**Kick-off: light work-class underwater vehicle with two manipulator arms**

Our inspection crews clean and repair steel structures offshore. Hired vehicles are often unavailable, so we will build our own: a tethered, remotely operated vehicle, six a year.

**Work**
- Depth 1,000 m in sea water; on deck −5 to 40 °C, sun and knocks.
- One arm works, the other holds on. Each lifts 25 kg at the hand.
- Reach from the arm's turning axis on the vehicle: 800 mm working, 650 mm holding.
- Jaws open 100 mm (working) and 130 mm (holding) at the tips and grip with 800 N.
- The working arm also carries our cleaning tools: a 75 mm wire cup brush and a 150 bar sea-water jet of about 2 L/min.
- Forward pull 600 N, with sideways and vertical control.
- The pilot sees both hands and the stern.

**Fits**
- Launch cage: 1,500 long, 1,200 wide, 1,100 mm high. Arms may overhang the open front.
- Deck crane: 600 kg in air, one lifting shackle; the frame must stand three times the weight.
- Existing 25 mm tether with an aramid strength member and fibre: 1,000 V, 400 Hz, three-phase, 7 kW.
- Stock instruments: sonar and transponder 100 mm in diameter, strobe 60 mm, altimeter 46 mm.
- Room for 10 kg (in water) of customer's kit.

**Must**
- Rise by itself if power fails.
- Be repairable on deck with hand tools.

**Cost**
Build cost €250,000 each including bought parts, and no more than €15,000 of tooling for the whole programme.

**Shop**
We have welding, CNC turning and milling, sheet metal work, plastics forming, printing and a router for sheets up to 1,250 mm. Regular suppliers do castings, forgings, mouldings, extrusions, rubber, coatings and circuit boards.

## Design

## What 1,000 m and 25 kg ask for

- Sea pressure is 1,025 × 9.81 × 1,000 = 10.1 MPa. I prove dry housings at 126 bar, a quarter more.
- With the working arm straight and level, 25 kg acts 812 mm from the shoulder: 199 N m, plus about 60 N m for the arm.
- I rate lifting at 525 kg. Three times that is 15.5 kN.
- Every kilogram of weight in water must be floated. Foam of 0.385 g/cm³ lifts 0.64 kg per litre, so heavy metal costs money twice.

## Choices that settle the layout

| Question | Taken | Rejected | Why |
|---|---|---|---|
| Frame | Polypropylene side plates on cross beams | Welded 316 box frame | 12.2 m of 40 × 40 × 4 tube weighs 47 kg in water and needs 73 L of foam; polypropylene floats |
| Arm power | Oil cylinders and motors | Electric joints | Nine arm motions would each need a reducer and a sealed motor; the same oil also drives brush and jet pump |
| Dry space | Three tubes, 185 mm outside | One of equal area, 320 mm | A plain cap grows from 26 to 45 mm thick |
| Housing metal | 6061-T6 | 316 | One tube is 2.18 L of metal: 3.7 kg in water against 15 |
| Level thrusters | Four, turned 20° | Turned 45° | For 600 N ahead each must give 160 N, not 212 |

The side plates are 1,248 × 850 × 25 mm, just within the router. Foam lies on top, housings and lead low, so the vehicle rights itself. Two vertical thrusters blow through tunnels in the foam. The arms stand on a 20 mm bed at the bow, and 28 kg of removable lead under the stern balances them.

## Lifting through one shackle

A 10 mm stainless spine joins two 40 × 70 × 5 beams. The fore beam takes 58 % of 15.5 kN: 8.9 kN × 950 / 4 = 2.1 kN m, about 135 MPa against some 200 for 316. These beams stay stainless because they are welded where they are loaded most. The other five are aluminium.

## Keeping the sea out

- **Tube, wall 10.5 mm:** 2 × 12.6 × 92.5² / (92.5² − 82²) = 118 MPa at the bore. Beside the M4 holes in its mouths 6 mm of wall remain: 12.6 × 92.5 / 6 = 194 MPa, against 240. It buckles at about 69,000 / 3.56 × (10.5 / 87.25)³ = 34 MPa.
- **Plain cap, 26 mm:** 1.24 × 12.6 × (87.5 / 26)² = 177 MPa. Caps with sockets are 36 mm thick.
- **Thrusters, valve packs, power unit and junction box** are filled with oil held 0.5 bar above the sea, so the sea puts little load on their walls and seals.

## Force at each axis

Cylinders have a 32 mm bore and 16 mm rod. At 140 bar they push 11.3 kN and pull 8.4 kN.

| Axis | Needed | Given, at the worst place |
|---|---|---|
| Shoulder, working arm | 260 N m level | 794 level; 359 fully raised, where under 200 is needed |
| Shoulder, holding arm | 152 N m plus its own weight | 416 fully raised |
| Elbow | 86 N m plus about 15 | 155 straight (18 mm lever); 186 fully bent |
| Slew | 87 N m plus about 30 for the arm itself, abeam on a 23° slope | 156 at the end of the stroke |
| Wrist | 25 N m, load 100 mm off axis | 38, less about 5 for seals |
| Jaw | 800 N | 1.19 kN at the long tips, before friction |
| Camera pan, tilt | about 5 N m | 25 |
| Thruster | 160 N | 4 N m at 1,800 rpm, 754 W |

The jaw piston sits inside the wrist spindle, and a rotary union feeds it, so the wrist turns endlessly without twisting hoses.

Pins are 20 mm. At the relief valve's 160 bar a cylinder pushes 12.9 kN. In an arm pin, 6.4 kN × 43.5 mm gives 280 N m and 360 MPa. That rules out soft 316, so pins must be bright cold-drawn bar of class C800, with 500 MPa proof strength; the model names only 316. Their bronze bushes bear 12,900 / (2 × 20 × 10) = 32 MPa.

## Pieces for six vehicles a year

The tooling limit excludes casting dies and injection moulds. Most shapes come from sheet, bar and block.

| Family | Material | Process | What it asks of the shape |
|---|---|---|---|
| Side plates, floor, deck | PP | Routed | Flat, rounded inside corners |
| Housing saddles, yokes, straps | HDPE | Routed | One thickness, 30 mm |
| Float | Syntactic foam | Sawn, routed | Three blocks with plain slopes |
| Fairing | ASA | Vacuum-formed | 1.5° draft, one open side |
| Fenders | EPDM | Cut from extruded profile | One section, three lengths |
| Propellers, ducts | PA12 | Powder printed | No tools for either hand |
| Arm plates | 6061-T6 | Laser-cut, edges milled | Flat links joined by pins |
| Slew links, wrist housings, barrels | 6061-T6 | Milled | Bores reachable from outside |
| Housings, lamp bodies | 6061-T6 | Turned, anodised | Round |
| Lift frame, instrument guards, pins | 316 | Cut, bent, welded, turned; passivated | Plain bar, tube and sheet |
| Pin bushes, glands, pistons | Phosphor bronze | Turned | Flanges and grooves |

The main bought parts are motors, drives, pump unit, valves, connectors, instruments, windows, bearings and seals.

## Power and hoses

The tether ends in a pinned socket on the lift spine; its cores go to a junction box at the stern. A transformer gives 110 V, at 8,000 / (1.73 × 110) = 42 A, so that link has 50 A connectors and 10 mm² cores. Rectified, it becomes 150 V for drives and pump.

Fourteen valves serve thirteen functions. Restrictors set the arm speeds: 1.1 L/min moves a piston outwards at 23 mm/s. Hoses run outside the arms. The elbow's two have a 90 mm high bight over the valve pack, which they give up as the shoulder drops.

## Building and mending it

1. Fit housings, valve packs and power unit to the floor.
2. Add the starboard side, then slide in the bed with both arms.
3. Lower in the deck with thrusters, camera head and float.
4. Close the port side and add the side fenders.

Thrusters and lamps sit in split clamps, each closed by one M6 screw. The fairing lifts off upwards once guards, grilles, end fenders and eye nuts are removed; the tether still runs through its slot.

## Verdict against the brief

| Target | Verdict |
|---|---|
| Cage | Met: 1,324 × 1,050 × 985 mm without arms; 35 L more float, spread over 1.0 m², would add 35 mm |
| 600 kg | Met at the rated 525 kg |
| Three times weight | Beams hold by calculation; spine, welds and joints in the plastic sides to be proof-loaded |
| 1,000 m | Tubes and plain caps hold by calculation; drilled caps (about 175 MPa estimated), lamp and camera bodies, windows and connectors to be tested |
| 25 kg at each hand | Cylinder forces suffice; complete arms to be load-tested |
| Reach | Met: about 940 and 770 mm |
| Jaws | Openings met: 112 and 150 mm; grip to be tested |
| Brush and jet | One at a time. Each takes 3.6 L/min at full speed and the pump gives 4. Missed if both must run together. Do the crews need that? It takes a pump of over 7.2 L/min, as the arm moves on the same oil, and more of the 7 kW |
| 600 N ahead, sideways and vertical control | To be tested; an ideal open propeller would give 307 N at this power |
| 7 kW | To be tested. Flat out, six thruster motors of 900 W, pump and lamps would take 6.9 kW before losses in the supply, so the controller must cap the six thruster drives at 4.5 kW together. With 1.3 for the pump, 0.2 for lamps and 0.2 for valves and instruments that makes 6.2 kW and leaves 0.8 for losses; if more is measured, the cap comes down before the first dive. It costs thrust: with the four level thrusters at full power (3.6 kW), the two vertical ones share 0.9 kW, half of what they can take |
| Rises by itself | Missed with a hand shut on steel or on a 25 kg load, as only 2 kg of lift is left: estimated 489 kg against 491 kg displaced, to be tested. At the full 525 kg it would sink, even with all lead off. Before release the float must grow to suit the vehicle as weighed in water, by about 35 L if it comes to 525 kg with the added foam (527 displaced), and stored oil must open both jaws under water when power fails, which loses the load. Still to be worked out: a store that gives the 35 cm³ both jaws take over their full stroke, and valves that let it past the checks that lock them |
| 10 kg of kit | To be tested with the trim: six weights taken off make up for it, at about 4° more bow-down |
| Tether, stock instruments | Met for tether and altimeter: socket bore 26 mm, altimeter clamp of 46 mm. Wells of 101 and 61 mm take the other bodies, but their heads must pass fairing and guard holes of 92 and 54 mm: measure the stock, and widen the holes if need be |
| View | A head panning 140° and tilting 120°, with fixed cameras fore and aft; to be tested |
| −5 to 40 °C | To be tested; polypropylene is less tough in the cold, so fenders take the knocks. Against the sun it needs a UV-stabilised grade, still to be specified |
| Deck repair | To be tested |
| Cost and tooling | Not costed. Sheet-cut arms, printed propellers and a one-sided forming tool serve them; parts, labour and that tool must be priced against €250,000 and €15,000 before release |

Weak spots still open:

- A 25 kg load at full reach would pitch the free vehicle about 23° (estimate). Heavy lifts need the other arm holding on. Will the crews always have steel within its reach?
- The arms can strike the jet pump, frame, float, bed and a guard loop. The arm axes need position sensors, and the controller limits that depend on the pose; until then only the pilot keeps them clear.
- One camera-head lead may be short at extreme pan and tilt together; it must be lengthened and tried over the full range.

One more: the valve faces' holes don't follow ISO 4401 and must be matched to the valves bought before the manifolds are drilled.

None of the changes named above is in the model yet: it still has the smaller float, the 4 L/min pump and the unmatched valve faces, and lacks the stored oil that opens the jaws, the cap on thruster power and the arms' sensors.

design.py (build123d, millimetres) builds the pieces and their assembly, and ends with product, the parts list, where each made piece names the folder of its shop programs. Its other words: bodies: what moves as one, the first standing still; joins: how the copies of a body hold; joints: a tree, each at 0 in the pose drawn; stops: copies that meet at the end of a range; loops: pins that close a linkage; cables: drawn only; order: each copy with the way it comes from, and how far; show: about six seconds of the product at work; yearly: how many are made in a year; spec: the ratings, loads, sizes and flows of such a product; drives: what moves each axis; tools: tool points with their payload; balances: it walks, flies, swims or balances. Part 1 of 5:

FILE: design.py
"""X forward, y to port, z up."""
import math
from collections import defaultdict
from contextlib import contextmanager
from functools import cache

from build123d import *


# ---------------------------------------------------------------- standard sizes
PITCH = {3: 0.5, 4: 0.7, 5: 0.8, 6: 1.0, 8: 1.25, 10: 1.5, 12: 1.75}
CLEAR = {3: 3.4, 4: 4.5, 5: 5.5, 6: 6.6, 8: 9, 10: 11}  # ISO 273 medium
CAP_HEAD = {3: 5.5, 4: 7, 5: 8.5, 6: 10, 8: 13, 10: 16}  # ISO 4762
KEY = {3: 2.5, 4: 3, 5: 4, 6: 5, 8: 6, 10: 8}
BUTTON_HEAD = {4: (7.6, 2.2, 2.5), 5: (9.5, 2.75, 3), 6: (10.5, 3.3, 4), 8: (14, 4.4, 5), 10: (17.5, 5.5, 6)}  # ISO 7380: across, high, key
LOCK_NUT = {8: (13, 6.8, 9.2), 10: (16, 8.4, 11.4), 12: (18, 10.8, 14.4)}  # ISO 7040: flats, hexagon, high
WASHER = {5: (5.3, 10, 1), 6: (6.4, 12, 1.6), 8: (8.4, 16, 1.6), 10: (10.5, 20, 2), 12: (13, 24, 2.5)}  # ISO 7089
DRIVE_PIN_HOLE, CROSSHEAD_PIN_HOLE = 3.98, 9.97  # reamed under size, for pressed ISO 2338 pins
PORT, SUPPLY_PORT, SOCKET = 8, 12, 12  # hose ports M8 x 1 and M12 x 1.5 (ISO 6149), bulkhead connectors M12 x 1
POWER_SOCKET, POWER_PITCH = 24, 1.5  # bulkhead connectors M24 x 1.5, for the 1000 V and the 110 V
FITTING_H, BANJO_H = 26, 11
SHELL, POWER_SHELL = dict(thread=8, high=30), dict(thread=14, high=60)  # a connector's length behind and before its seat
SHELLS = {"Connector": SHELL, "Power connector": POWER_SHELL, "High voltage connector": POWER_SHELL}

# ---------------------------------------------------------------- frame
SIDE_Y, SIDE_T, SIDE_EDGE = 475, 25, 6
SIDE_X, SIDE_H = 624, 850
SIDE_OUTLINE = [(-SIDE_X, 0, 15), (556, 0, 20), (592, 30, 25), (592, 98, 30), (432, 122, 55), (404, 195, 90), (SIDE_X, 655, 60),
                (SIDE_X, 803, 35), (545, SIDE_H, 45), (-530, SIDE_H, 60), (-SIDE_X, 792, 40)]
SIDE_WINDOW = [(-500, 108, 25), (240, 108, 12), (431, 503, 60), (365, 566, 70), (-390, 566, 30), (-500, 517, 25)]
SIDE_LIGHTS = [[(-376, 693, 14), (-130, 693, 14), (-84, 811, 26), (-424, 811, 20)], [(78, 693, 14), (328, 693, 14), (378, 811, 26), (28, 811, 20)]]
BEAM, BEAM_WALL, BEAM_R, BEAM_END, LIFT_END_T = 40, 4, 6, 12, 10
BEAM_HOLES = (-420, -120, 120, 420)
UPPER_BEAMS, UPPER_BEAM_Z = (-480, -180, 160, 464), 610
LIFT_BEAMS, LIFT_BEAM_H, LIFT_BEAM_WALL, LIFT_BEAM_R, LIFT_END_W, LIFT_END_SCREW = UPPER_BEAMS[1:3], 70, 5, 8, 84, 30  # for three times the weight in air
END_BEAMS, LIFT_SCREWS = UPPER_BEAMS[::3], [(x + u, UPPER_BEAM_Z) for x in LIFT_BEAMS for u in (-LIFT_END_SCREW, LIFT_END_SCREW)]
LOWER_BEAMS, LOWER_BEAM_Z = (-500, -300, 130), 45
PANEL_T, DECK_SINK = 20, 9
FLOOR_Z, DECK_Z = LOWER_BEAM_Z + BEAM / 2 + PANEL_T, UPPER_BEAM_Z - BEAM / 2  # their top faces
UNDER_DECK = DECK_Z - PANEL_T
FLOOR_BOLTS = [(x, s * y) for x, y in zip(LOWER_BEAMS, (420, 120, 420)) for s in (-1, 1)]
DECK_BOLTS = [(x, y) for x in END_BEAMS + LIFT_BEAMS for y in BEAM_HOLES[::3]]
BED_Z, BED_T, BED_SINK, BED_CHEEK_T = 28, 20, 8, 8  # the bed bears a stalled shoulder cylinder; screw heads and guard loops are sunk into its underside
BED_SEAT, SLEW_NUT_WAY = BED_T - BED_SINK, 28
BED_SCREWS = [(436, 75), (522, 75), (436, 12), (540, 12)]
LOOP_D, LOOP_SPAN, LOOP_Y, LOOP_BACK, LOOP_FRONT, LOOP_R = 16, 150, 380, 500, 678, 50
LOOP_PATH = [(LOOP_BACK, -LOOP_SPAN / 2, 0), (LOOP_FRONT, -LOOP_SPAN / 2, 0), (LOOP_FRONT, LOOP_SPAN / 2, 0), (LOOP_BACK, LOOP_SPAN / 2, 0)]
FENDER_W, FENDER_H, FENDER_SEAT, FENDER_SINK, FENDER_PITCH = 38, 25, 12, 10.5, 210
FENDER_SECTION = [(-FENDER_W / 2, 0), (FENDER_W / 2, 0), (FENDER_W / 2, 4), (6, FENDER_H), (-6, FENDER_H), (-FENDER_W / 2, 4)]
UPPER_FENDER = dict(x=-616, z=617, length=976, holes=[71 + FENDER_PITCH * k for k in range(5)])
LOWER_FENDER = dict(x=-622, z=46, length=1186, holes=[68 + FENDER_PITCH * k for k in range(6)])
END_FENDER = dict(y=82, z=688, length=384, holes=[72, 312])

# ---------------------------------------------------------------- float
FAIRING_X, FAIRING_Y, FAIRING_LOW, TOP = 613, 473, 664, 900
FAIRING_WALL, FAIRING_DRAFT, FAIRING_EDGE = 3.5, 1.5, 22
FLAT_X, SLOPE = 432, 32  # half length of the flat top, fall of bow and stern
FOAM_X, FOAM_Y, FOAM_SPLIT, FOAM_TOP = 603, 463, 785, TOP - FAIRING_WALL
CHIN_Z, CHIN = 655, 30
BELLY = dict(back=-410, step=-65, knee=145, front=260, y=195, high=80, deep=170, nose=115)  # deepest before the transformer, to carry the arms
FLOAT_SCREWS, FLOAT_SCREW_Z, FAIRING_SLOT = (-539, -38, 466), 747, 20
STUDS = [(x, s * y) for x, y in ((16, 170), (-300, 120)) for s in (-1, 1)]
LIFT_X, LIFT_Y, TUNNEL_D, GRILLE_D, GRILLE_SCREW_R = 10, 325, 214, 244, 115
WELL_X, WELL_Y, WELL_D, STROBE_WELL_D = 300, 255, 101, 61
GUARD = dict(ring=142, hole=92, foot=60, screws=62, legs=3, high=70, turn=60)
STROBE_GUARD = dict(ring=104, hole=54, foot=42, screws=43, legs=4, high=76, turn=0)
GUARD_WIRE, GUARD_T, GUARD_LEAN, GUARD_BEND, GUARD_HUB = 5, 3, 6, 10, 10
SLOT_Y, SLOT_FRONT, SLOT_BACK = 45, 65, 540
NOTCH_Y, NOTCH_TOP, NOTCH_R, NOTCH_BACK, FOAM_NOTCH = 74, 738, 45, 420, 724
TETHER_PIN, TETHER_RISE, TETHER_WAY, FORK_TOP = (-70, 818), 17, (-430, 0), 37
CABLE_WAY_D, STUD_WAY = 32, 22

# ---------------------------------------------------------------- thrusters
VECTOR, THRUST_Z = 20, 462
FRONT_DUCT, REAR_DUCT, LIFT_DUCT_Z = (266, 362), (-485, 322), 625
DUCT_D, DUCT_BORE, DUCT_L, PROP_D, PROP_PITCH = 205, 182, 90, 178, 135
CAN_D, CAN_END, NOSE_END, TAIL_D = 95, 185, 240, 56
DUCT_SCREW_Z, CLAMP_Z, LEAD_Z, NOSE_HOLE = 57, 122, 96, 8
STATOR_Z, STACK = 108, 52
SHAFT_BEARINGS, THRUSTER_SEAT, SHAFT_SEAT = (70, 168), 31.98, 15.01  # 6002, 15 x 32 x 9, in 32 N7 and on 15 m5
THRUSTER_CLAMP = dict(bore=CAN_D, wall=8, foot=UNDER_DECK - THRUST_Z, wide=60, thick=24, holes=(-18, 18))
CAN_CLAMP = dict(bore=110, wall=8, foot=76, wide=60, thick=24, holes=(-18, 18))
LAMP_CLAMP = dict(bore=46, wall=7, foot=42, wide=30, thick=24, holes=(0,))
HANGER_T, HANGER_R, HANGER_W, HANGER_LEG, HANGER_DROP = 5, 6, 80, 114, 88
HANGER_HOLES = [(u, v) for u in (38, 102) for v in (-20, 20)]

# ---------------------------------------------------------------- cameras and lamps
HEAD_X, TILT_Z, TILT = 468, 455, 15
POST_W, POST_TOP, PAN_H, TILT_D = 62, 62, 50, 50
ZOOM_Y, ZOOM_BACK, TWIN_Y, TWIN_GAP, HUB_Y = 100, 92, 80, 35, 33
LAMP = dict(d=46, length=90, bore=34, glass=40, thick=10, bezel=56, thread=46)
ZOOM = dict(d=86, length=165, bore=68, glass=76, thick=19, bezel=94, thread=86)
POST_LAMP, POST_LAMP_DIP = (460, 462), 20
NOTCH_POST_X, NOTCH_LAMP_Z = 525, 680
STERN_LAMP_X, STERN_LAMP_YS = -560, (-140, 0, 140)

# ---------------------------------------------------------------- pressure housings and hydraulic supply
POD_D, POD_BORE, POD_LAND, POD_L, POD_X, POD_Y, POD_Z, POD_RISE = 185, 164, 165, 380, -95, 100, 195, 175
CAP_FLANGE, SOCKET_FLANGE, CAP_SPIGOT, CAP_SCREW_R = 10, 20, 16, 87.5  # a cap with sockets is thicker
TRAY_EARTH, TRANSFORMER_EARTH, CAP_ANODE = (66, -22), (0, -35), (52, 0)
SIGNAL_SOCKETS = [(25 * (k - (n - 1) / 2), y) for y, n in ((-14, 5), (8, 6), (30, 5), (52, 3)) for k in range(n)]
POWER_SOCKETS, POWER_INLET = [(32 * (k - 1.5), y) for y in (-8, 20) for k in range(4)], (0, 48)
TRAY_T, TRAY_R, TRAY_W, TRAY_L, TRAY_TOP, TRAY_LIP, TRAY_LIP_W = 4, 5, 136, 340, -34, 30, 80
SHOES, SHOE_T, SHOE_SCREW = {"power": (50, 116, 237.5, 282.5), "signal": (268, 316)}, 30, 60
TRAY_SCREWS = [(-25, -54), (25, -54)]
DRIVE_PLACES = [(u, v) for u in (215, 260, 305) for v in (-32, 32)]  # along and across the tray
SADDLES, SADDLE_T, SADDLE_Y, STRAP_Y, SADDLE_EAR = (-400, -150), 30, 230, 135, 26
PACK_X, PACK_Y, PACK_W, PACK_H, PACK_T = 170, 122, 240, 160, 45
STATIONS = [30 * (k - 3) for k in range(7)]
ORIFICES = {"Cylinder restrictor": 0.5, "Hand restrictor": 0.35, "Head restrictor": 0.1}
VALVE_OUTLETS = {"port": ["Hose fitting", *["Cylinder restrictor"] * 3, *["Hand restrictor"] * 2, "Hose fitting"],  # jet pump; slew, shoulder, elbow; wrist, jaw; brush
                 "starboard": [*["Head restrictor"] * 2, *["Cylinder restrictor"] * 2, *["Hand restrictor"] * 2]}  # pan, tilt; slew, shoulder; wrist, jaw
PACK_SCREWS = [(u, s * 73) for u in (-105, -45, 45, 105) for s in (-1, 1)]
COVER_DEEP, COVER_FLOOR, COVER_PORTS = 76, 12, (-45, 45)
GASKET_SHEET, GASKET_T = 2, 1.6  # as cut, and as the screws squeeze it
VALVE_BOARD, CONTROL_BOARD, BOARD_INSET, BOARD_POST = (150, 80), (130, 90), 5, 8
STERN_X = -552
POWER_UNIT_CLAMPS, COMPENSATOR_CLAMPS = (-70, 70), [(STERN_X, -330, 0), (STERN_X, 330, 180), (-375, 320, 90)]
BOX_AT, BOX, BOX_WALL, BOX_Z, BOX_PORT_Z, LID_T = (-470, -338), (180, 236, 52), 16, 268, 34, 14
BOX_POSTS = [(u, s * 60) for u in (10, 62) for s in (-1, 1)]
LID_SCREWS = [(s * 82, v) for s in (-1, 1) for v in (-106, 0, 106)] + [(0, -110), (0, 110)]
ALTIMETER_AT, ALTIMETER_WAY = (-348, -412), 52
TRIM_AT = [(-582, y) for y in (-405, -255, -145, 0, 145, 255, 405)]
TRIM_T, TRIM_SCREW, TRIM_RECESS, TRIM_SINK = 30, 25, 24, 10
ANODE_AT = [(x, y) for x in (410, 470) for y in (-135, -25)]

# ---------------------------------------------------------------- jet pump
PUMP_X, PUMP_Y, PUMP_Z, PUMP_BASE_Z, PUMP_SHEET, PUMP_BEND = 520, 80, 240, 128, 5, 6
PUMP_POSTS = [(x, y) for x in (430, 540) for y in (-190, 30)]
BELL_L, BELL_SCREW_R, JET_MOTOR_SCREW_R = 70, 55, 36

# ---------------------------------------------------------------- arms
PIN, STUD, BUSH_D, BUSH_L, FLANGE, FLANGE_D = 20, 12, 24, 10, 1.8, 30
PIN_FIT, ROD_FIT, BUSH_PRESS = 0.07, 0.04, 0.05  # d7, as a bush closes when it is pressed; f7; over an H7 bore
SLEEVE_D, WAIST, PIVOT_LAND = 26, 15, 30
ARM_GAP, ARM_T, OVERLAY_T, ARM_EDGE, HUB_W, SLEW_GAP = 86, 12, 3, 3, 82, 110
SHOULDER_Z, SHOULDER_U, ANCHORS = BED_Z + 100, 100, [(-12, -70), (18, -68)]  # the shoulder cylinder's tail: port, starboard
SLEW_Z = BED_Z + ARM_T + SLEW_GAP / 2
SLEW_TAIL, SLEW_LEVER, SLEW_LEVER_ANGLE = (-234, 0), 54, 135
WEB_AT, WEB, WEB_HOLES = (-154, 48), (72, 44), [(u, v) for u in (-22, 22) for v in (-11, 11)]
FOOT_SCREWS, WEB_SCREWS = [(-26, -24), (-26, 24)], [(WEB_AT[0] + u, WEB_AT[1] + v) for u, v in WEB_HOLES]
PORT_ARM = dict(at=(411, 280), base=30, hand=-1, slew=18, lift=30, rod=(208, -80), ram="Short", anchor=0, jaw=7)  # slews from -80 to 47, lifts from -26 to 66
STARBOARD_ARM = dict(at=(487, -395), base=5, hand=1, slew=12, lift=12.5, rod=(260, -38), ram="Long", anchor=1, jaw=21)  # slews from -12 to 115, lifts from -17 to 73
UPPER_ARM, TRUNNION, ELBOW_LEVER, BEND = 475, (297, 27), (-51, 20), 77
GRAB_STAYS = [(235, 107), (380, 109), (367, -14)]
BARREL, BORE, ROD, BORE_FLOOR, PISTON_L, GLAND_L, EYE_W, EYE_BACK, ROD_STUD = 45, 32, 16, 17, 20, 22, 21, 27, 14
LEAD_IN, LEAD_IN_L, BORE_MOUTH = 0.6, 1.7, 15.3  # the taper that a seal enters a bore by, and its depth under a gland's face
TRUNNION_X, ELBOW_STROKE, STROKE, JAW_STROKE = 93.5, 104, 96, 22
CLOSED = {"Short": 188, "Long": 224, "Elbow": 221, "Jaw": 114}  # from a barrel's tail to the eye of each rod, run in
FORE_T, WRIST_W, WRIST_H = 10, 62, 80
PORT_WRIST, STARBOARD_WRIST = (270, 72), (543, 40)  # where the finger pivots' line crosses the wrist axis
WRIST_BACK, WRIST_FRONT, WRIST_MOTOR_L = -191, -116, 75  # from that line
PORT_WRIST_SCREWS, STARBOARD_WRIST_SCREWS = (-146, -218), (-180, -263)  # into the housing, into the spacers
JOURNAL, JOURNAL_FIT, UNION_BORE = 30, 0.08, 30.04  # the union is a 30 H9 seal bore; the bushes keep the journal off it
SEAL_ROOT, SEAL_GROOVE, SEAL_CAP_T = 25.1, 2.2, 1  # groove of a PTFE rotary seal (Glyd ring) for a bore of 30
WRIST_SEAT, WRIST_BUSH_L, WRIST_FLANGE, WRIST_FLANGE_D, WRIST_RECESS = 36, 7, 2, 42, 43
WRIST_SCREW_Z, WRIST_SPACER_Z, WRIST_EAR = 32, 34, 33
WRIST_BUSHES, GALLERIES, UNION_RINGS = (-174, -117.2), (-157, -143), (-164, -150, -136)  # a bush's place is its flange's seat
THRUST_WASHER_T, CIRCLIP_T, CIRCLIP_GROOVE = 1, 1.5, 28.6  # DIN 988 30 x 42 and DIN 471 30
THRUST_WASHER_Z = WRIST_BUSHES[0] - WRIST_FLANGE - 0.1 - THRUST_WASHER_T
SPINDLE_FACE, JAW_W, JAW_PIVOT, JAW_SCREW, JAW_SHUT, CHEEK_T, FINGER_T, FINGER_GAP = -43, 44, 37, (-30, 32), -10, 3, 9, 25.4
SMALL_FINGER, LARGE_FINGER = 92, 126
TOOL_POSTS, TOOL_POST_H, FORE_TOP = (14, 112), 45, 112
TOOL_T, TOOL_R, TOOL_W, TOOL_BACK, TOOL_FRONT, TOOL_PLATE_T = 3, 4, 104, -22, 286, 12
TOOL_Z = FORE_TOP + TOOL_POST_H
BRUSH_Z, JET_Z, TOOL_SCREW_ZS = 212, 282, (182, 204)

UP, DOWN, AHEAD, ASTERN, TO_PORT, TO_STARBOARD = (0, 0, 1), (0, 0, -1), (1, 0, 0), (-1, 0, 0), (0, 1, 0), (0, -1, 0)
SIDES = (-1, 1)
BELOW, ABOVE = (Align.CENTER, Align.CENTER, Align.MAX), (Align.CENTER, Align.CENTER, Align.MIN)


# ---------------------------------------------------------------- sketches and features
def polar(r, angle):
    return r * math.cos(math.radians(angle)), r * math.sin(math.radians(angle))


def tan(angle):
    return math.tan(math.radians(angle))


def facing(x, y, z, way=UP):
    """A place whose z points along way."""
    return Plane((x, y, z), x_dir=(0, 1, 0) if abs(way[0]) > 0.999 else Vector(1, 0, 0) - Vector(way) * way[0], z_dir=way).location


def outline(*corners):
    """A closed outline through (x, y) or (x, y, corner radius)."""
    if sum(a[0] * b[1] - b[0] * a[1] for a, b in zip(corners, corners[1:] + corners[:1])) < 0:
        corners = corners[::-1]
    with BuildSketch() as sketch:
        Polygon(*[c[:2] for c in corners], align=None)
        for c in corners:
            if len(c) > 2:
                fillet(sketch.vertices().sort_by_distance((c[0], c[1], 0))[0], c[2])
    return sketch.sketch


def section(*corners):
    """Half section (radius, z) of a turned piece."""
    return Plane.XZ * outline(*corners)


def belt(*circles):
    """The outline of a belt laid anticlockwise round circles (x, y, radius)."""
    normals = [math.degrees(math.atan2(b[1] - a[1], b[0] - a[0]) - math.acos((a[2] - b[2]) / math.dist(a[:2], b[:2])))
               for a, b in zip(circles, circles[1:] + circles[:1])]
    rim = lambda c, angle: Vector(c[:2]) + Vector(polar(c[2], angle))
    with BuildSketch() as sketch:
        with BuildLine():
            for k, c in enumerate(circles):
                a, b = normals[k - 1], normals[k]
                ThreePointArc(rim(c, a), rim(c, a + (b - a) % 360 / 2), rim(c, b))
                Line(rim(c, b), rim(circles[(k + 1) % len(circles)], b))
        make_face()
    return sketch.sketch


def drill(d, depth, *places):
    with Locations(*places):
        Cylinder(d / 2, depth, align=BELOW, mode=Mode.SUBTRACT)


def tap(d, depth, *places, pitch=None):
    """A blind thread, with its core hole three pitches deeper."""
    pitch = pitch or PITCH[d]
    drill(d, depth, *places)
    drill(round(d - pitch + 0.01, 1), depth + 3 * pitch, *places)


def counterbore(d, through, seat, *places):
    """For a screw whose head lies seat deep, on a washer."""
    drill(CLEAR[d], through, *places)
    drill(WASHER[d][1] + 1, seat + WASHER[d][2], *places)


def lead_in(d, *places):
    """The taper at the mouth of a bore d."""
    with Locations(*places):
        Cone(d / 2, d / 2 + LEAD_IN, LEAD_IN_L, align=BELOW, mode=Mode.SUBTRACT)


def tube(outer, inner, length, lead=0.0):
    with BuildPart() as part:
        Cylinder(outer / 2, length, align=ABOVE)
        drill(inner, length, (0, 0, length))
        if lead:
            chamfer(part.edges().filter_by(GeomType.CIRCLE), lead)
    return part.part


def stepped(*steps):
    """A round body of (diameter, z from, z to) steps."""
    with BuildPart() as part:
        for d, low, high in steps:
            with Locations((0, 0, low)):
                Cylinder(d / 2, high - low, align=ABOVE)
    return part.part


def hexagon(flats, low, high, mode=Mode.ADD):
    extrude(Plane.XY.offset(low) * outline(*[polar(flats / math.sqrt(3), 60 * k) for k in range(6)]), high - low, mode=mode)


def male(d, pitch, start, end):
    return {"male": True, "d": d, "pitch": pitch, "from": start if isinstance(start, tuple) else (0, 0, start), "to": end if isinstance(end, tuple) else (0, 0, end)}


def female(d, pitch, start, end):
    return {**male(d, pitch, start, end), "male": False}


def threads_at(d, depth, places, pitch=None):
    return [female(d, pitch or PITCH[d], tuple(p.position), tuple((p * Pos(0, 0, -depth)).position)) for p in places]


# ---------------------------------------------------------------- frame
def side_plate(hand):
    """Lies flat, x along the vehicle and y up; hand is the sign of z on its outer face."""
    face = lambda x, y: facing(x, y, hand * SIDE_T / 2, (0, 0, hand))
    with BuildPart() as part:
        extrude(outline(*SIDE_OUTLINE), SIDE_T / 2, both=True)
        for window in (SIDE_WINDOW, *SIDE_LIGHTS):
            extrude(outline(*window), SIDE_T, both=True, mode=Mode.SUBTRACT)
        fillet(part.edges().group_by(Axis.Z)[0] + part.edges().group_by(Axis.Z)[-1], SIDE_EDGE)
        counterbore(10, SIDE_T, 11, *[face(x, UPPER_BEAM_Z) for x in END_BEAMS], *[face(x, LOWER_BEAM_Z) for x in LOWER_BEAMS])
        counterbore(10, SIDE_T, 6, *[face(*p) for p in LIFT_SCREWS])  # under the fender
        counterbore(8, SIDE_T, 4, *[face(*p) for p in (*[(x, FLOAT_SCREW_Z) for x in FLOAT_SCREWS], *BED_SCREWS, POST_LAMP)])
        drill(6, SIDE_T, *[face(f["x"] + u, f["z"]) for f in (UPPER_FENDER, LOWER_FENDER) for u in f["holes"]])
    return part.part


def make_starboard_side_plate():
    return side_plate(1)


def make_port_side_plate():
    return side_plate(-1)


def fender(length, holes):
    """A rubber profile along x, standing on z = 0."""
    with BuildPart() as part:
        extrude(Plane.YZ * outline(*FENDER_SECTION), length)
        drill(CLEAR[6], FENDER_H, *[(u, 0, FENDER_H) for u in holes])
        drill(FENDER_SINK, FENDER_H - FENDER_SEAT, *[(u, 0, FENDER_H) for u in holes])
    return part.part


def make_upper_fender():
    return fender(UPPER_FENDER["length"], UPPER_FENDER["holes"])


def make_lower_fender():
    return fender(LOWER_FENDER["length"], LOWER_FENDER["holes"])


def make_end_fender():
    return fender(END_FENDER["length"], END_FENDER["holes"])


def beam_tube(high, wall, radius, end, holes):
    with BuildPart() as part:
        with BuildSketch(Plane.XZ):
            RectangleRounded(BEAM, high, radius)
            RectangleRounded(BEAM - 2 * wall, high - 2 * wall, radius - wall, mode=Mode.SUBTRACT)
        extrude(amount=SIDE_Y - end, both=True)
        drill(CLEAR[8], high, *[(0, y, high / 2) for y in holes])
    return part.part


def make_beam_tube():
    return beam_tube(BEAM, BEAM_WALL, BEAM_R, BEAM_END, BEAM_HOLES)


def make_lift_beam_tube():
    return beam_tube(LIFT_BEAM_H, LIFT_BEAM_WALL, LIFT_BEAM_R, LIFT_END_T, BEAM_HOLES[::3])


def make_lift_beam_end():  # y up, 0 at its screws
    with BuildPart() as part:
        with BuildSketch():
            with Locations((0, (LIFT_BEAM_H - BEAM) / 2)):
                RectangleRounded(LIFT_END_W, LIFT_BEAM_H, BEAM_R)
        extrude(amount=LIFT_END_T / 2, both=True)
        drill(10, LIFT_END_T, *[(s * LIFT_END_SCREW, 0, LIFT_END_T / 2) for s in SIDES])
    return part.part


def make_beam_end():
    with BuildPart() as part:
        with BuildSketch():
            RectangleRounded(BEAM, BEAM, BEAM_R)
        extrude(amount=BEAM_END)
        drill(10, BEAM_END, (0, 0, BEAM_END))
    return part.part


def make_lift_spine():
    back, front = LIFT_BEAMS[0] + BEAM / 2, LIFT_BEAMS[1] - BEAM / 2
    low, high = DECK_Z + LIFT_BEAM_R, DECK_Z + LIFT_BEAM_H - LIFT_BEAM_R
    with BuildPart() as part:
        extrude(outline((back, low), (front, low), (front, high), (front - 30, high, 10), (52, 760, 30), (52, 878, 40), (-96, 845, 22), (-96, 760, 30),
                        (back + 25, high, 10), (back, high)), 5, both=True)
        extrude(outline((-70, 640, 15), (62, 640, 15), (12, 760, 15), (-56, 760, 15)), 5, both=True, mode=Mode.SUBTRACT)
        drill(26, 10, (16, 836, 5))  # for the lifting shackle
        drill(12.5, 10, (*TETHER_PIN, 5))
    return part.part


def clamp_feet(place, clamp):
    """Where the screws of a clamp's foot lie."""
    return [place * facing(u, clamp["foot"], 0, TO_PORT) for u in clamp["holes"]]


def level_thrusters():
    """Each with z toward its nose and y up."""
    return [Pos(x, s * y, THRUST_Z) * Rot(0, 0, s * inward * VECTOR) * Rot(0, 90, 0) * Rot(0, 0, 90)
            for (x, y), inward in ((FRONT_DUCT, -1), (REAR_DUCT, 1)) for s in SIDES]


def stern_lamps():
    return [Pos(STERN_LAMP_X, y, UNDER_DECK - LAMP_CLAMP["foot"]) * Rot(0, -90, 0) * Rot(0, 0, -90) for y in STERN_LAMP_YS]


def floor_clamps():
    """Those of the power unit, then those of the compensators: z along the can, y down."""
    return [Pos(x, y, FLOOR_Z + CAN_CLAMP["foot"]) * Rot(0, 0, turn) * Rot(-90, 0, 0)
            for x, y, turn in (*[(STERN_X, y, 0) for y in POWER_UNIT_CLAMPS], *COMPENSATOR_CLAMPS)]


def plan(places):
    return [(round(p.position.X, 2), round(p.position.Y, 2)) for p in places]


HANGER_X = LIFT_X + THRUSTER_CLAMP["foot"]
HANGER_SCREWS = [(HANGER_X + u, s * LIFT_Y + v) for s in SIDES for u, v in HANGER_HOLES]
PAN_SCREWS = [(HEAD_X + u, v) for u in (-29, 29) for v in (-29, 29)]
SADDLE_FEET = [(x, s * 160) for x in SADDLES for s in SIDES]
PACK_FEET = [(x, s * PACK_Y + v) for x in (PACK_X - 6, PACK_X - PACK_T - GASKET_T - COVER_DEEP - COVER_FLOOR / 2) for s in SIDES for v in (-75, 75)]
BOX_FEET = [(BOX_AT[0] + u, BOX_AT[1] + v) for u, v in BOX_POSTS]
ALTIMETER_SCREWS = [(ALTIMETER_AT[0] - 33, ALTIMETER_AT[1] + v) for v in (-17, 17)]
TRIM_SCREWS = [(x, y + s * TRIM_SCREW) for x, y in TRIM_AT for s in SIDES]
DECK_WAYS = [TETHER_WAY, (WELL_X, WELL_Y)]


def make_deck():
    with BuildPart() as part:
        half = [(-600, SIDE_Y - 1, 10), (510, SIDE_Y - 1, 10), (510, 60, 15), (548, 30, 15)]
        extrude(outline(*half, *[(x, -y, r) for x, y, r in half[::-1]]), -PANEL_T)
        drill(TUNNEL_D, PANEL_T, *[(LIFT_X, s * LIFT_Y) for s in SIDES])
        drill(CABLE_WAY_D, PANEL_T, *DECK_WAYS)
        with BuildSketch():
            with Locations((415, 0)):
                RectangleRounded(30, 110, 12)  # way for the leads of the notch
        extrude(amount=-PANEL_T, mode=Mode.SUBTRACT)
        drill(CLEAR[8], PANEL_T, *DECK_BOLTS)
        drill(CLEAR[10], PANEL_T, *STUDS)
        feet = [f for p in level_thrusters() for f in clamp_feet(p * Pos(0, 0, CLAMP_Z), THRUSTER_CLAMP)]
        counterbore(8, PANEL_T, DECK_SINK, *plan(feet + [f for p in stern_lamps() for f in clamp_feet(p, LAMP_CLAMP)]))
        drill(CLEAR[8], PANEL_T, (NOTCH_POST_X, 0))
        drill(6, PANEL_T, *HANGER_SCREWS, *PAN_SCREWS)
    return part.part


def make_floor():
    with BuildPart() as part:
        edge = SIDE_Y - 1
        half = [(-612, edge, 10), (-245, edge, 8), (-262, 350, 120), (-105, 225, 150), (95, 250, 14), (95, edge, 8), (178, edge, 10)]
        extrude(outline(*half, *[(x, -y, r) for x, y, r in half[::-1]]), -PANEL_T)
        with BuildSketch():
            with Locations((-20, 0), (-225, 0)):
                RectangleRounded(90, 230, 30)  # drains
        extrude(amount=-PANEL_T, mode=Mode.SUBTRACT)
        drill(ALTIMETER_WAY, PANEL_T, ALTIMETER_AT)
        drill(CLEAR[8], PANEL_T, *FLOOR_BOLTS, *SADDLE_FEET, *BOX_FEET, *plan(f for p in floor_clamps() for f in clamp_feet(p, CAN_CLAMP)))
        drill(CLEAR[6], PANEL_T, *PACK_FEET)
        drill(6, PANEL_T, *ALTIMETER_SCREWS, *TRIM_SCREWS)
    return part.part


def arm_base(arm):
    """On the slew axis at the bed's top, x away from the slew cylinder."""
    return Pos(*arm["at"], BED_Z) * Rot(0, 0, arm["base"])


def on_base(arm, points):
    return [arm_base(arm) * Pos(u, arm["hand"] * v) for u, v in points]


def make_arm_bed():
    edge, under = SIDE_Y - BED_CHEEK_T, lambda places: [facing(*p, -BED_T, DOWN) for p in places]
    with BuildPart() as part:
        extrude(outline((400, -edge, 10), (562, -edge), (562, 90, 10), (485, 110, 20), (485, 262, 20), (562, 285, 10), (562, edge), (400, edge, 10),
                        (340, 295, 100), (248, 160, 20), (380, -10, 150), (380, -255, 100), (285, -335, 15), (285, -385, 20)), -BED_T)
        for arm in (PORT_ARM, STARBOARD_ARM):
            drill(SLEW_NUT_WAY, BED_T, arm["at"])
            counterbore(10, BED_T, BED_SINK - WASHER[10][2], *under(plan(on_base(arm, FOOT_SCREWS + WEB_SCREWS))))
        drill(CLEAR[8], BED_T, *PUMP_POSTS)
        drill(CAP_HEAD[8] + 2, BED_SINK, *under(PUMP_POSTS))
        drill(8, BED_T, *ANODE_AT)
        with BuildSketch(Plane.XY.offset(-BED_T)):
            with Locations(*[((LOOP_BACK + LOOP_FRONT) / 2, s * LOOP_Y + e * LOOP_SPAN / 2) for s in SIDES for e in SIDES]):
                SlotCenterToCenter(LOOP_FRONT - LOOP_BACK, LOOP_D + 0.5)
            with Locations(*[(x, s * edge) for x, z in BED_SCREWS if z < BED_Z for s in SIDES]):
                Circle(7)  # clears the tips of the cheeks' lower screws
        extrude(amount=BED_SINK, mode=Mode.SUBTRACT)
    return part.part


def make_bed_cheek():
    with BuildPart() as part:
        extrude(outline((412, 1, 6), (556, 1, 6), (570, 30, 8), (545, 90, 10), (412, 90, 10)), BED_CHEEK_T / 2, both=True)
        drill(8, BED_CHEEK_T, *[(x, z, BED_CHEEK_T / 2) for x, z in BED_SCREWS])
    return part.part


def make_guard_loop():
    with BuildPart() as part:
        with BuildLine() as path:
            FilletPolyline(*LOOP_PATH, radius=LOOP_R)
        with BuildSketch(Plane((LOOP_BACK, -LOOP_SPAN / 2, 0), z_dir=AHEAD)):
            Circle(LOOP_D / 2)
        sweep(path=path.line)
    return part.part


def make_anode():
    with BuildPart() as part:
        revolve(section((4.5, 0), (26, 0), (26, 4), (21, 18), (8.5, 18), (8.5, 8), (4.5, 8)), Axis.Z)
    return part.part


# ---------------------------------------------------------------- float
def fairing_body(inset, low=FAIRING_LOW):
    """The fairing's outer shape, or with the wall as inset its inner one, drawn down to low."""
    flat, lean = FLAT_X - inset * tan(SLOPE / 2), tan(FAIRING_DRAFT)
    x, y, top = FAIRING_X - inset + (FAIRING_LOW - low) * lean, FAIRING_Y - inset + (FAIRING_LOW - low) * lean, TOP - inset
    knee = (top - (x - flat) * tan(SLOPE) - lean * low * tan(SLOPE)) / (1 - lean * tan(SLOPE))
    half = [(x, low), (x - (knee - low) * lean, knee, 34 - inset), (flat, top, 90 - inset)]
    with BuildPart() as part:
        extrude(Plane.XZ * outline(*half, *[(-c[0], *c[1:]) for c in half[::-1]]), y, both=True)
        high = y - (top + 5 - low) * lean
        extrude(Plane.YZ * outline((-y, low), (y, low), (high, top + 5), (-high, top + 5)), x + 5, both=True, mode=Mode.INTERSECT)
        flanks = [part.faces().sort_by(Axis.Y)[k] for k in (0, -1)]
        fillet([e for f in flanks for e in f.edges() if e.center().Z > low + 1], FAIRING_EDGE - inset)
    return part.part


def end_fenders():
    """Bow and stern, each on the fairing's drafted wall."""
    wall = FAIRING_X - (END_FENDER["z"] - FAIRING_LOW) * tan(FAIRING_DRAFT)
    return [Rot(0, 0, turn) * Pos(wall, y, END_FENDER["z"]) * Rot(0, -FAIRING_DRAFT, 0) * facing(0, 0, 0, AHEAD)
            for turn in (0, 180) for y in (END_FENDER["y"], -END_FENDER["y"] - END_FENDER["length"])]


def end_fender_holes():
    return [p * Pos(u, 0) for p in end_fenders() for u in END_FENDER["holes"]]


def float_screws():
    return [facing(x, s * SIDE_Y, FLOAT_SCREW_Z, (0, s, 0)) for s in SIDES for x in FLOAT_SCREWS]


GUARDS = [((WELL_X, -WELL_Y), GUARD), ((WELL_X, 0), STROBE_GUARD), ((WELL_X, WELL_Y), GUARD)]
GRILLE_SCREWS = [polar(GRILLE_SCREW_R, 45 + 90 * k) for k in range(4)]


def ring_screws(guard):
    return [polar(guard["screws"], guard["turn"] + 360 * (k + 0.5) / guard["legs"]) for k in range(guard["legs"])]


GUARD_SCREWS = [[(at[0] + u, at[1] + v) for u, v in ring_screws(guard)] for at, guard in GUARDS]
TOP_SCREWS = [(LIFT_X + u, s * LIFT_Y + v) for s in SIDES for u, v in GRILLE_SCREWS] + sum(GUARD_SCREWS, [])


def make_fairing():
    with BuildPart() as part:
        add(fairing_body(0))
        add(fairing_body(FAIRING_WALL), mode=Mode.SUBTRACT)
        drill(TUNNEL_D, 10, *[(LIFT_X, s * LIFT_Y, TOP) for s in SIDES])
        for at, guard in GUARDS:
            drill(guard["hole"], 10, (*at, TOP))
        drill(CLEAR[4], 10, *[(*p, TOP) for p in TOP_SCREWS])
        drill(CLEAR[10], 10, *[(*p, TOP) for p in STUDS[:2]])
        extrude(Plane.XY.offset(TOP) * outline((-SLOT_BACK, -SLOT_Y, 20), (SLOT_FRONT, -SLOT_Y, 40), (SLOT_FRONT, SLOT_Y, 40), (-SLOT_BACK, SLOT_Y, 20)), -90, mode=Mode.SUBTRACT)
        notch = outline((-NOTCH_Y, FAIRING_LOW - 10), (NOTCH_Y, FAIRING_LOW - 10), (NOTCH_Y, NOTCH_TOP, NOTCH_R), (-NOTCH_Y, NOTCH_TOP, NOTCH_R))
        extrude(Plane.YZ.offset(FAIRING_X + 1) * notch, -20, mode=Mode.SUBTRACT)
        with Locations(*[(x, s * FAIRING_Y, FLOAT_SCREW_Z + FAIRING_SLOT / 2) for x in FLOAT_SCREWS for s in SIDES]):
            Box(FAIRING_SLOT, 20, 100, align=BELOW, mode=Mode.SUBTRACT)  # it lifts off past the float's inserts
        drill(CLEAR[6], 10, *[p * Pos(0, 0, 1) for p in end_fender_holes()])
    return part.part


BEAM_CHANNELS = [(x, BEAM + 16) for x in END_BEAMS] + [(x, LIFT_BEAM_H + 20) for x in LIFT_BEAMS]
LOWER_FOAM = [(-FOAM_X, DECK_Z), (FOAM_X - (CHIN_Z - DECK_Z) * tan(CHIN), DECK_Z), (FOAM_X, CHIN_Z), (FOAM_X, FOAM_SPLIT), (-FOAM_X, FOAM_SPLIT)]


def make_lower_float_block():  # of syntactic foam, as all three blocks
    with BuildPart() as part:
        extrude(Plane.XZ * outline(*LOWER_FOAM), FOAM_Y, both=True)
        corners = [(a * FOAM_X, b * FOAM_Y, 20) for a, b in ((1, 1), (-1, 1), (-1, -1), (1, -1))]
        extrude(Plane.XY.offset(DECK_Z) * outline(*corners), FOAM_SPLIT - DECK_Z, mode=Mode.INTERSECT)
        for x, deep in BEAM_CHANNELS:
            with Locations((x, 0, DECK_Z)):
                Box(BEAM + 4, 2 * SIDE_Y, deep, align=ABOVE, mode=Mode.SUBTRACT)
        extrude(Plane.XY.offset(DECK_Z) * outline((NOTCH_BACK - 22, -NOTCH_Y, 20), (FAIRING_X, -NOTCH_Y), (FAIRING_X, NOTCH_Y), (NOTCH_BACK - 22, NOTCH_Y, 20)),
                FOAM_NOTCH - DECK_Z, mode=Mode.SUBTRACT)
        with BuildSketch(Plane.XY.offset(DECK_Z)):
            with Locations((sum(LIFT_BEAMS) / 2, 0)):
                SlotOverall(LIFT_BEAMS[1] - LIFT_BEAMS[0], 26)
        extrude(amount=FOAM_SPLIT - DECK_Z, mode=Mode.SUBTRACT)
        through = FOAM_SPLIT - DECK_Z
        drill(TUNNEL_D, through, *[(LIFT_X, s * LIFT_Y, FOAM_SPLIT) for s in SIDES])
        drill(CABLE_WAY_D, through, *[(*p, FOAM_SPLIT) for p in DECK_WAYS])
        drill(STUD_WAY, through, *[(*p, FOAM_SPLIT) for p in STUDS])
        drill(16, 41, *float_screws())
        drill(12, 40, *end_fender_holes())
    return part.part


UPPER_FOAM = [(-461, FOAM_SPLIT), (461, FOAM_SPLIT), (461, FOAM_TOP - 18), (443, FOAM_TOP), (-443, FOAM_TOP), (-461, FOAM_TOP - 18)]
UPPER_FOAM_X = FLAT_X - 20  # half length of its top


def make_upper_float_block():
    high = FOAM_TOP - FOAM_SPLIT
    foot = UPPER_FOAM_X + high / tan(SLOPE)
    with BuildPart() as part:
        extrude(Plane.YZ * outline(*UPPER_FOAM), foot, both=True)
        extrude(Plane.XZ * outline((-foot, FOAM_SPLIT), (foot, FOAM_SPLIT), (UPPER_FOAM_X, FOAM_TOP), (-UPPER_FOAM_X, FOAM_TOP)), SIDE_Y, both=True, mode=Mode.INTERSECT)
        extrude(Plane.XY.offset(FOAM_SPLIT) * outline((-FAIRING_X, -SLOT_Y), (SLOT_FRONT, -SLOT_Y, 40), (SLOT_FRONT, SLOT_Y, 40), (-FAIRING_X, SLOT_Y)), high, mode=Mode.SUBTRACT)
        drill(TUNNEL_D, high, *[(LIFT_X, s * LIFT_Y, FOAM_TOP) for s in SIDES])
        drill(WELL_D, high, *[(WELL_X, s * WELL_Y, FOAM_TOP) for s in SIDES])
        drill(STROBE_WELL_D, high, (WELL_X, 0, FOAM_TOP))
        drill(STUD_WAY, high, *[(*p, FOAM_TOP) for p in STUDS])
        drill(8, 25, *[(*p, FOAM_TOP) for p in TOP_SCREWS])
        drill(54, 22, *[(*p, FOAM_TOP) for p in STUDS[2:]])
    return part.part


BELLY_FOAM = [(BELLY["back"], UNDER_DECK), *[(BELLY[x], UNDER_DECK - BELLY[z]) for x, z in (("back", "high"), ("step", "high"), ("step", "deep"), ("knee", "deep"), ("front", "nose"))],
              (BELLY["front"], UNDER_DECK)]


def make_belly_float_block():
    with BuildPart() as part:
        extrude(Plane.XZ * outline(*BELLY_FOAM), BELLY["y"], both=True)
        drill(STUD_WAY, BELLY["deep"], *[(*p, UNDER_DECK) for p in STUDS])
    return part.part


def make_float_washer():
    return tube(50, 11, 3)


def make_grille():
    pitch, mesh = 19, 15
    cells = [(i * pitch, j * pitch) for i in range(-5, 6) for j in range(-5, 6) if math.hypot(abs(i) * pitch + 5, abs(j) * pitch + 5) < TUNNEL_D / 2 + 1]
    with BuildPart() as part:
        with BuildSketch():
            Circle(GRILLE_D / 2)
            with Locations(*cells):
                Rectangle(mesh, mesh, mode=Mode.SUBTRACT)
            with Locations(*GRILLE_SCREWS):
                Circle(CLEAR[4] / 2, mode=Mode.SUBTRACT)
        extrude(amount=GUARD_T)
    return part.part


def guard_ring(guard):
    with BuildPart() as part:
        Cylinder(guard["ring"] / 2, GUARD_T, align=ABOVE)
        drill(guard["hole"], GUARD_T, (0, 0, GUARD_T))
        drill(CLEAR[4], GUARD_T, *[(*p, GUARD_T) for p in ring_screws(guard)])
    return part.part


def guard_leg_path(guard):
    """Foot, knee and tip of one leg; the tips meet over the middle."""
    low = GUARD_WIRE / 2 * math.sin(math.radians(GUARD_LEAN))
    return (guard["foot"], 0, low), (guard["foot"] - (guard["high"] - low) * tan(GUARD_LEAN), 0, guard["high"]), (GUARD_HUB / 2, 0, guard["high"])


def guard_leg(guard):
    foot, knee, tip = guard_leg_path(guard)
    with BuildPart() as part:
        with BuildLine() as path:
            FilletPolyline(foot, knee, tip, radius=GUARD_BEND)
        with BuildSketch(Plane(foot, z_dir=Vector(knee) - Vector(foot))):
            Circle(GUARD_WIRE / 2)
        sweep(path=path.line)
    return part.part


def make_guard_ring():
    return guard_ring(GUARD)


def make_strobe_guard_ring():
    return guard_ring(STROBE_GUARD)


def make_guard_leg():
    return guard_leg(GUARD)


def make_strobe_guard_leg():
    return guard_leg(STROBE_GUARD)


def make_guard_hub():
    with BuildPart() as part:
        hexagon(GUARD_HUB, -GUARD_WIRE / 2, GUARD_WIRE / 2)
    return part.part


def make_strobe_guard_top():
    return tube(56, 20, GUARD_T)


def make_tether_socket():  # the tether's aramid is potted in its bore
    with BuildPart() as part:
        revolve(section((0, -18), (19, -18), (21, -16), (21, 120), (17, 150), (13, 150), (13, 44), (0, 44)), Axis.Z)
        extrude(Plane.YZ * outline((-5.5, -20), (5.5, -20), (5.5, FORK_TOP, 5), (-5.5, FORK_TOP, 5)), 30, both=True, mode=Mode.SUBTRACT)
        for s in SIDES:
            extrude(Plane.YZ * outline((s * 16, -20), (s * 22, -20), (s * 22, 20), (s * 16, 20, 4.5)), 30, both=True, mode=Mode.SUBTRACT)
        drill(12.1, 60, facing(0, 30, 0, TO_PORT))
        drill(18, 21, facing(21, 0, 58, AHEAD))  # the cores leave here
    return part.part


def make_tether_pin():
    with BuildPart() as part:
        revolve(section((0, 5), (8.5, 5), (9, 4.5), (9, 0), (6, 0), (6, -31), (5, -32), (5, -47), (4, -48), (0, -48)), Axis.Z)
    return part.part


# ---------------------------------------------------------------- thrusters: z along the shaft, 0 in the middle of the duct
def duct_screws():
    return [Rot(0, 0, 30 + 120 * k) * facing(0, 0, DUCT_SCREW_Z, AHEAD) for k in range(3)]


LEAD_SEAT = CAN_D / 2 - 2
OIL_PORTS = [facing(38.5, s * 19, LEAD_Z, AHEAD) for s in SIDES]  # the compensator's oil passes through

def make_thruster_housing():
    r, rear = CAN_D / 2, SHAFT_BEARINGS[0]
    with BuildPart() as part:
        revolve(section((15.5, 24), (TAIL_D / 2 - 1, 24), (TAIL_D / 2, 25), (TAIL_D / 2, 66), (35, 66), (r, 84, 12), (r, CAN_END - 0.6), (r - 0.6, CAN_END), (44, CAN_END), (43.5, CAN_END - 1),
                        (43.5, 177), (42, 177), (42, 168), (42.5, 168), (42.5, 164), (40, 164), (40, STATOR_Z), (37, STATOR_Z), (37, 90), (28, rear + 9),
                        (16.4, rear + 9), (THRUSTER_SEAT / 2, rear + 8.6), (THRUSTER_SEAT / 2, rear), (13.5, rear), (13.5, 31), (15, 31), (15, 24.5)), Axis.Z)
        tap(4, 7, *[p * Pos(0, 0, TAIL_D / 2) for p in duct_screws()])
        drill(20, 2, facing(r, 0, LEAD_Z, AHEAD))
        drill(SOCKET, 14, facing(r, 0, LEAD_Z, AHEAD))
        drill(16, 10, *[p * Pos(0, 0, 10) for p in OIL_PORTS])
        drill(PORT, 11, *OIL_PORTS)
    return part.part


def make_thruster_nose():
    r, seat = CAN_D / 2, SHAFT_BEARINGS[1]
    with BuildPart() as part:
        revolve(section((16.4, seat), (41, seat), (42, seat + 1), (42, 174.5), (40.8, 174.5), (40.8, 177.5), (43.45, 177.5), (43.45, 179.5), (42, 179.5), (42, 182.3),
                        (43.45, 182.3), (43.45, CAN_END), (r, CAN_END), (r, 202, 50), (29, NOSE_END, 6), (0, NOSE_END), (0, NOSE_END - 10), (13.5, NOSE_END - 10),
                        (13.5, seat + 9.2), (THRUSTER_SEAT / 2, seat + 9.2), (THRUSTER_SEAT / 2, seat + 0.4)), Axis.Z)
        drill(4.1, 4, *[(0, s * NOSE_HOLE, NOSE_END) for s in SIDES])  # for a pin spanner
    return part.part


def make_thruster_shaft():
    (rear, front), r = SHAFT_BEARINGS, SHAFT_SEAT / 2
    with BuildPart() as part:
        revolve(section((0, -31), (4, -31), (5, -30), (5, -14), (5.5, -14), (5.98, -13.5), (5.98, 19), (7, 19), (r, 21), (r, rear + 9), (9.5, rear + 9),
                        (9.5, STATOR_Z), (8.5, STATOR_Z), (8.5, front - 1), (8.2, front), (r, front), (r, front + 8.5), (7, front + 9), (0, front + 9)), Axis.Z)
        drill(DRIVE_PIN_HOLE, 12, facing(6, 0, 14, AHEAD))
    return part.part


def make_duct():
    outer, inner, end = DUCT_D / 2, DUCT_BORE / 2, DUCT_L / 2
    with BuildPart() as part:
        revolve(section((inner + 1, -end, 1.5), (inner + 6, -end, 1.5), (outer, 10, 60), (outer, end, 3), (inner + 5, end, 3), (inner, 18, 40), (inner, -25, 100)), Axis.Z)
        revolve(section((TAIL_D / 2 + 0.15, 48), (35, 48), (35, 66), (TAIL_D / 2 + 0.15, 66)), Axis.Z)
        for k in range(3):
            extrude(Rot(0, 0, 90 + 120 * k) * section((33, 48), (inner + 5, 24), (inner + 8, 41), (33, 65)), 3, both=True)
        drill(CLEAR[4], 10, *[p * Pos(0, 0, 36) for p in duct_screws()])
        drill(8, 2, *[p * Pos(0, 0, 36) for p in duct_screws()])
    return part.part


def make_left_propeller():
    with BuildPart() as blade:
        for r, chord, thick in ((16, 34, 7), (52, 56, 5), (PROP_D / 2 + 1, 72, 3)):
            with BuildSketch(Plane.YZ.offset(r)):
                Ellipse(chord / 2, thick / 2, rotation=-math.degrees(math.atan(PROP_PITCH / (2 * math.pi * r))))
        loft()
        Cylinder(PROP_D / 2, DUCT_L, mode=Mode.INTERSECT)
    with BuildPart() as part:
        revolve(section((6.1, -16), (19, -16), (23, -6), (25, 19), (6.1, 19)), Axis.Z)
        with PolarLocations(0, 3):
            add(blade.part)
        with Locations((0, 0, 19)):
            Box(31, 4.2, 7.2, align=BELOW, mode=Mode.SUBTRACT)  # takes the drive pin
    return part.part


def make_right_propeller():
    with BuildPart() as part:
        add(mirror(make_left_propeller(), Plane.XZ, mode=Mode.PRIVATE))
    return part.part


EAR_X, EAR_L, SLIT = 11, 15, 2


def clamp_screw(bore, wall):
    """The seat of the screw across a clamp's slit."""
    return facing(EAR_X, -(bore / 2 + wall + 6), 0, AHEAD)


def slit_ring(bore, wall, thick, place=Pos()):
    """Bores and slits a ring that lies at place, and drills its ears."""
    drill(bore, thick, place * Pos(0, 0, thick / 2))
    with Locations(place * Pos(0, -bore / 2 - wall, 0)):
        Box(SLIT, 2 * (wall + EAR_L), thick, mode=Mode.SUBTRACT)
    drill(CLEAR[6], EAR_X, place * clamp_screw(bore, wall))
    drill(6, 2 * EAR_X, place * clamp_screw(bore, wall))


def ring_blank(bore, wall, foot, wide):
    """Ring, ears below and a neck up to the foot."""
    with BuildSketch() as sketch:
        Circle(bore / 2 + wall)
        Rectangle(2 * EAR_X, bore / 2 + wall + EAR_L - 2, align=(Align.CENTER, Align.MAX))
        Rectangle(wide, foot, align=(Align.CENTER, Align.MIN))
        fillet([v for v in sketch.vertices() if abs(math.hypot(v.X, v.Y) - bore / 2 - wall) < 0.01 and abs(v.Y) > 1], 4.5)
    return sketch.sketch


def clamp(bore, wall, foot, wide, thick, holes):
    with BuildPart() as part:
        extrude(ring_blank(bore, wall, foot, wide), thick / 2, both=True)
        slit_ring(bore, wall, thick)
        tap(8, min(15, foot - bore / 2 - 6), *[facing(u, foot, 0, TO_PORT) for u in holes])
    return part.part


def make_thruster_clamp():
    return clamp(**THRUSTER_CLAMP)


def make_can_clamp():
    return clamp(**CAN_CLAMP)


def make_lamp_clamp():
    return clamp(**LAMP_CLAMP)


def angle(foot, leg, thick, radius):
    """Section of a sheet bent square: the heel's outside at the origin, the foot along x, the leg along y."""
    return outline((0, 0, radius + thick), (foot, 0), (foot, thick), (thick, thick, radius), (thick, leg), (0, leg))


def make_thruster_hanger():
    with BuildPart() as part:
        extrude(Plane.XZ * angle(HANGER_LEG, HANGER_DROP, HANGER_T, HANGER_R), HANGER_W / 2, both=True)
        drill(CLEAR[6], HANGER_T, *[(*p, HANGER_T) for p in HANGER_HOLES])
        drill(CLEAR[8], HANGER_T, *[facing(HANGER_T, v, UNDER_DECK - LIFT_DUCT_Z + CLAMP_Z, AHEAD) for v in THRUSTER_CLAMP["holes"]])
    return part.part


# ---------------------------------------------------------------- lamps and cameras: z along the beam, 0 at the back
def optic_body(d, length, bore, glass, thick, bezel, thread):
    r = d / 2
    with BuildPart() as part:
        revolve(section((SOCKET / 2, 0), (r - 1.5, 0), (r, 1.5), (r, length - 13), (r - 0.8, length - 13), (r - 0.8, length - 10), (r, length - 10), (r, length - 0.8),
                        (r - 0.8, length), (bore / 2, length), (bore / 2, 12), (SOCKET / 2, 12)), Axis.Z)
    return part.part


def optic_bezel(d, length, bore, glass, thick, bezel, thread):
    """z = 0 on the body's mouth. Its chamfer squeezes an O-ring against both the glass and the body."""
    r = bezel / 2
    with BuildPart() as part:
        revolve(section((d / 2, -10), (r - 1, -10), (r, -9), (r, thick + 3), (r - 1, thick + 4), (bore / 2 + 2, thick + 4), (bore / 2, thick + 2), (bore / 2, thick),
                        (glass / 2 + 0.2, thick), (glass / 2 + 0.2, 2.55), (glass / 2 + 2.65, 0.1), (d / 2 + 0.3, 0.1), (d / 2 + 0.3, -2.9), (d / 2, -2.9)), Axis.Z)
    return part.part


def make_lamp_body():
    return optic_body(**LAMP)


def make_lamp_bezel():
    return optic_bezel(**LAMP)


def make_zoom_camera_body():
    return optic_body(**ZOOM)


def make_zoom_camera_bezel():
    return optic_bezel(**ZOOM)


TILT_PORTS = [Plane((-POST_W / 2, s * 14, 20), x_dir=DOWN, z_dir=ASTERN).location for s in SIDES]


def make_head_post():
    """z = 0 on the tilt axis; takes the pan shaft above and the tilt actuator across."""
    with BuildPart() as part:
        half = POST_W / 2
        extrude(Plane.XZ * outline((-half, -half, 20), (half, -half, 20), (half, POST_TOP), (-half, POST_TOP)), half, both=True)
        drill(TILT_D, POST_W, facing(0, half, 0, TO_PORT))
        drill(20, 26, (0, 0, POST_TOP))
        drill(6, half, facing(half, 0, POST_TOP - 13, AHEAD), facing(half, 0, 0, AHEAD))
        tap(PORT, 7, *TILT_PORTS, pitch=1)
        drill(4, half - 5, *TILT_PORTS)
    return part.part


def make_camera_cradle():
    neck = ZOOM_Y - HUB_Y
    with BuildPart() as part:
        extrude(ring_blank(ZOOM["d"], 6, neck, 32), 14, both=True)
        slit_ring(ZOOM["d"], 6, 28)
        drill(16, 18, facing(0, neck, 0, TO_PORT))
        drill(6, 14, (0, neck - 9, 14))
    return part.part


def make_twin_cradle():
    neck = TWIN_Y - HUB_Y
    with BuildPart() as part:
        for s in SIDES:
            extrude(Pos(s * TWIN_GAP, 0) * ring_blank(LAMP["d"], 7, 1, 1), 14, both=True)
        extrude(outline((-24, -8), (24, -8), (16, neck), (-16, neck)), 14, both=True)
        fillet([e for e in part.edges().filter_by(Axis.Z) if abs(e.center().X) < 22 and -10 < e.center().Y < neck - 1 and abs(e.center().Y) > 1], 4.5)
        for s in SIDES:
            slit_ring(LAMP["d"], 7, 28, Pos(s * TWIN_GAP, 0) * Rot(0, 90 - 90 * s, 0))
        drill(16, 18, facing(0, neck, 0, TO_PORT))
        drill(6, 14, (0, neck - 9, 14))
    return part.part


def post(d, length, thread, ends=2):
    """A round spacer, tapped at its foot or at both ends."""
    with BuildPart() as part:
        Cylinder(d / 2, length, align=ABOVE)
        chamfer(part.edges().filter_by(GeomType.CIRCLE), 0.5)
        if ends == 2 and length < 8 * thread:
            drill(thread, length, (0, 0, length))
        else:
            tap(thread, 2.25 * thread, *[facing(0, 0, 0, DOWN), facing(0, 0, length)][:ends])
    return part.part


NOTCH_POST_L = NOTCH_LAMP_Z - (TWIN_Y - HUB_Y) + 18 - DECK_Z


def make_notch_post():
    return post(15.96, NOTCH_POST_L, 8, ends=1)


# ---------------------------------------------------------------- pressure housings: z along the tube, 0 at its front mouth, y up
CAP_SCREWS = [polar(CAP_SCREW_R, 45 + 90 * k) for k in range(4)]


def make_pod_tube():
    r, bore, land = POD_D / 2, POD_BORE / 2, POD_LAND / 2
    with BuildPart() as part:
        end = [(r, 0), (land + 0.5, 0), (land, 1.5), (land, 18), (bore, 19)]
        revolve(section(*[(u, -v) for u, v in end], *[(u, v - POD_L) for u, v in end[::-1]]), Axis.Z)
        tap(4, 11.5, *[facing(*p, 0) for p in CAP_SCREWS], *[facing(*p, -POD_L, DOWN) for p in CAP_SCREWS])
    return part.part


def pod_cap(flange, sockets=(), inlet=None, inner_screws=(), anode=None):
    r, spigot = POD_D / 2, POD_LAND / 2 - 0.04
    with BuildPart() as part:
        revolve(section((0, flange), (r + 1, flange), (r + 2, flange - 1), (r + 2, 0), (spigot, 0), (spigot, -6), (80, -6), (80, -10), (spigot, -10),
                        (spigot, 1 - CAP_SPIGOT), (spigot - 1, -CAP_SPIGOT), (0, -CAP_SPIGOT)), Axis.Z)
        drill(CLEAR[4], flange, *[(*p, flange) for p in CAP_SCREWS])
        if sockets:
            drill(SOCKET, 12, *[(*p, flange) for p in sockets])
            drill(SOCKET - 1, flange + CAP_SPIGOT, *[(*p, flange) for p in sockets])
        if inlet:
            drill(POWER_SOCKET, POWER_SHELL["thread"] + 2, (*inlet, flange))
            drill(POWER_SOCKET - POWER_PITCH, flange + CAP_SPIGOT, (*inlet, flange))
        if inner_screws:
            tap(6, 12, *[facing(*p, -CAP_SPIGOT, DOWN) for p in inner_screws])
        if anode:
            tap(8, 10, (*anode, flange))
    return part.part


def make_blind_cap():
    return pod_cap(CAP_FLANGE)


def make_transformer_cap():
    return pod_cap(SOCKET_FLANGE, inlet=(0, 0), inner_screws=[TRANSFORMER_EARTH], anode=CAP_ANODE)


def make_power_cap():
    return pod_cap(SOCKET_FLANGE, POWER_SOCKETS, POWER_INLET, [*TRAY_SCREWS, TRAY_EARTH])


def make_signal_cap():
    return pod_cap(SOCKET_FLANGE, SIGNAL_SOCKETS, inner_screws=[*TRAY_SCREWS, TRAY_EARTH])


def board_holes(size):
    return [(a * (size[0] / 2 - BOARD_INSET), b * (size[1] / 2 - BOARD_INSET)) for a in (-1, 0, 1) for b in SIDES]
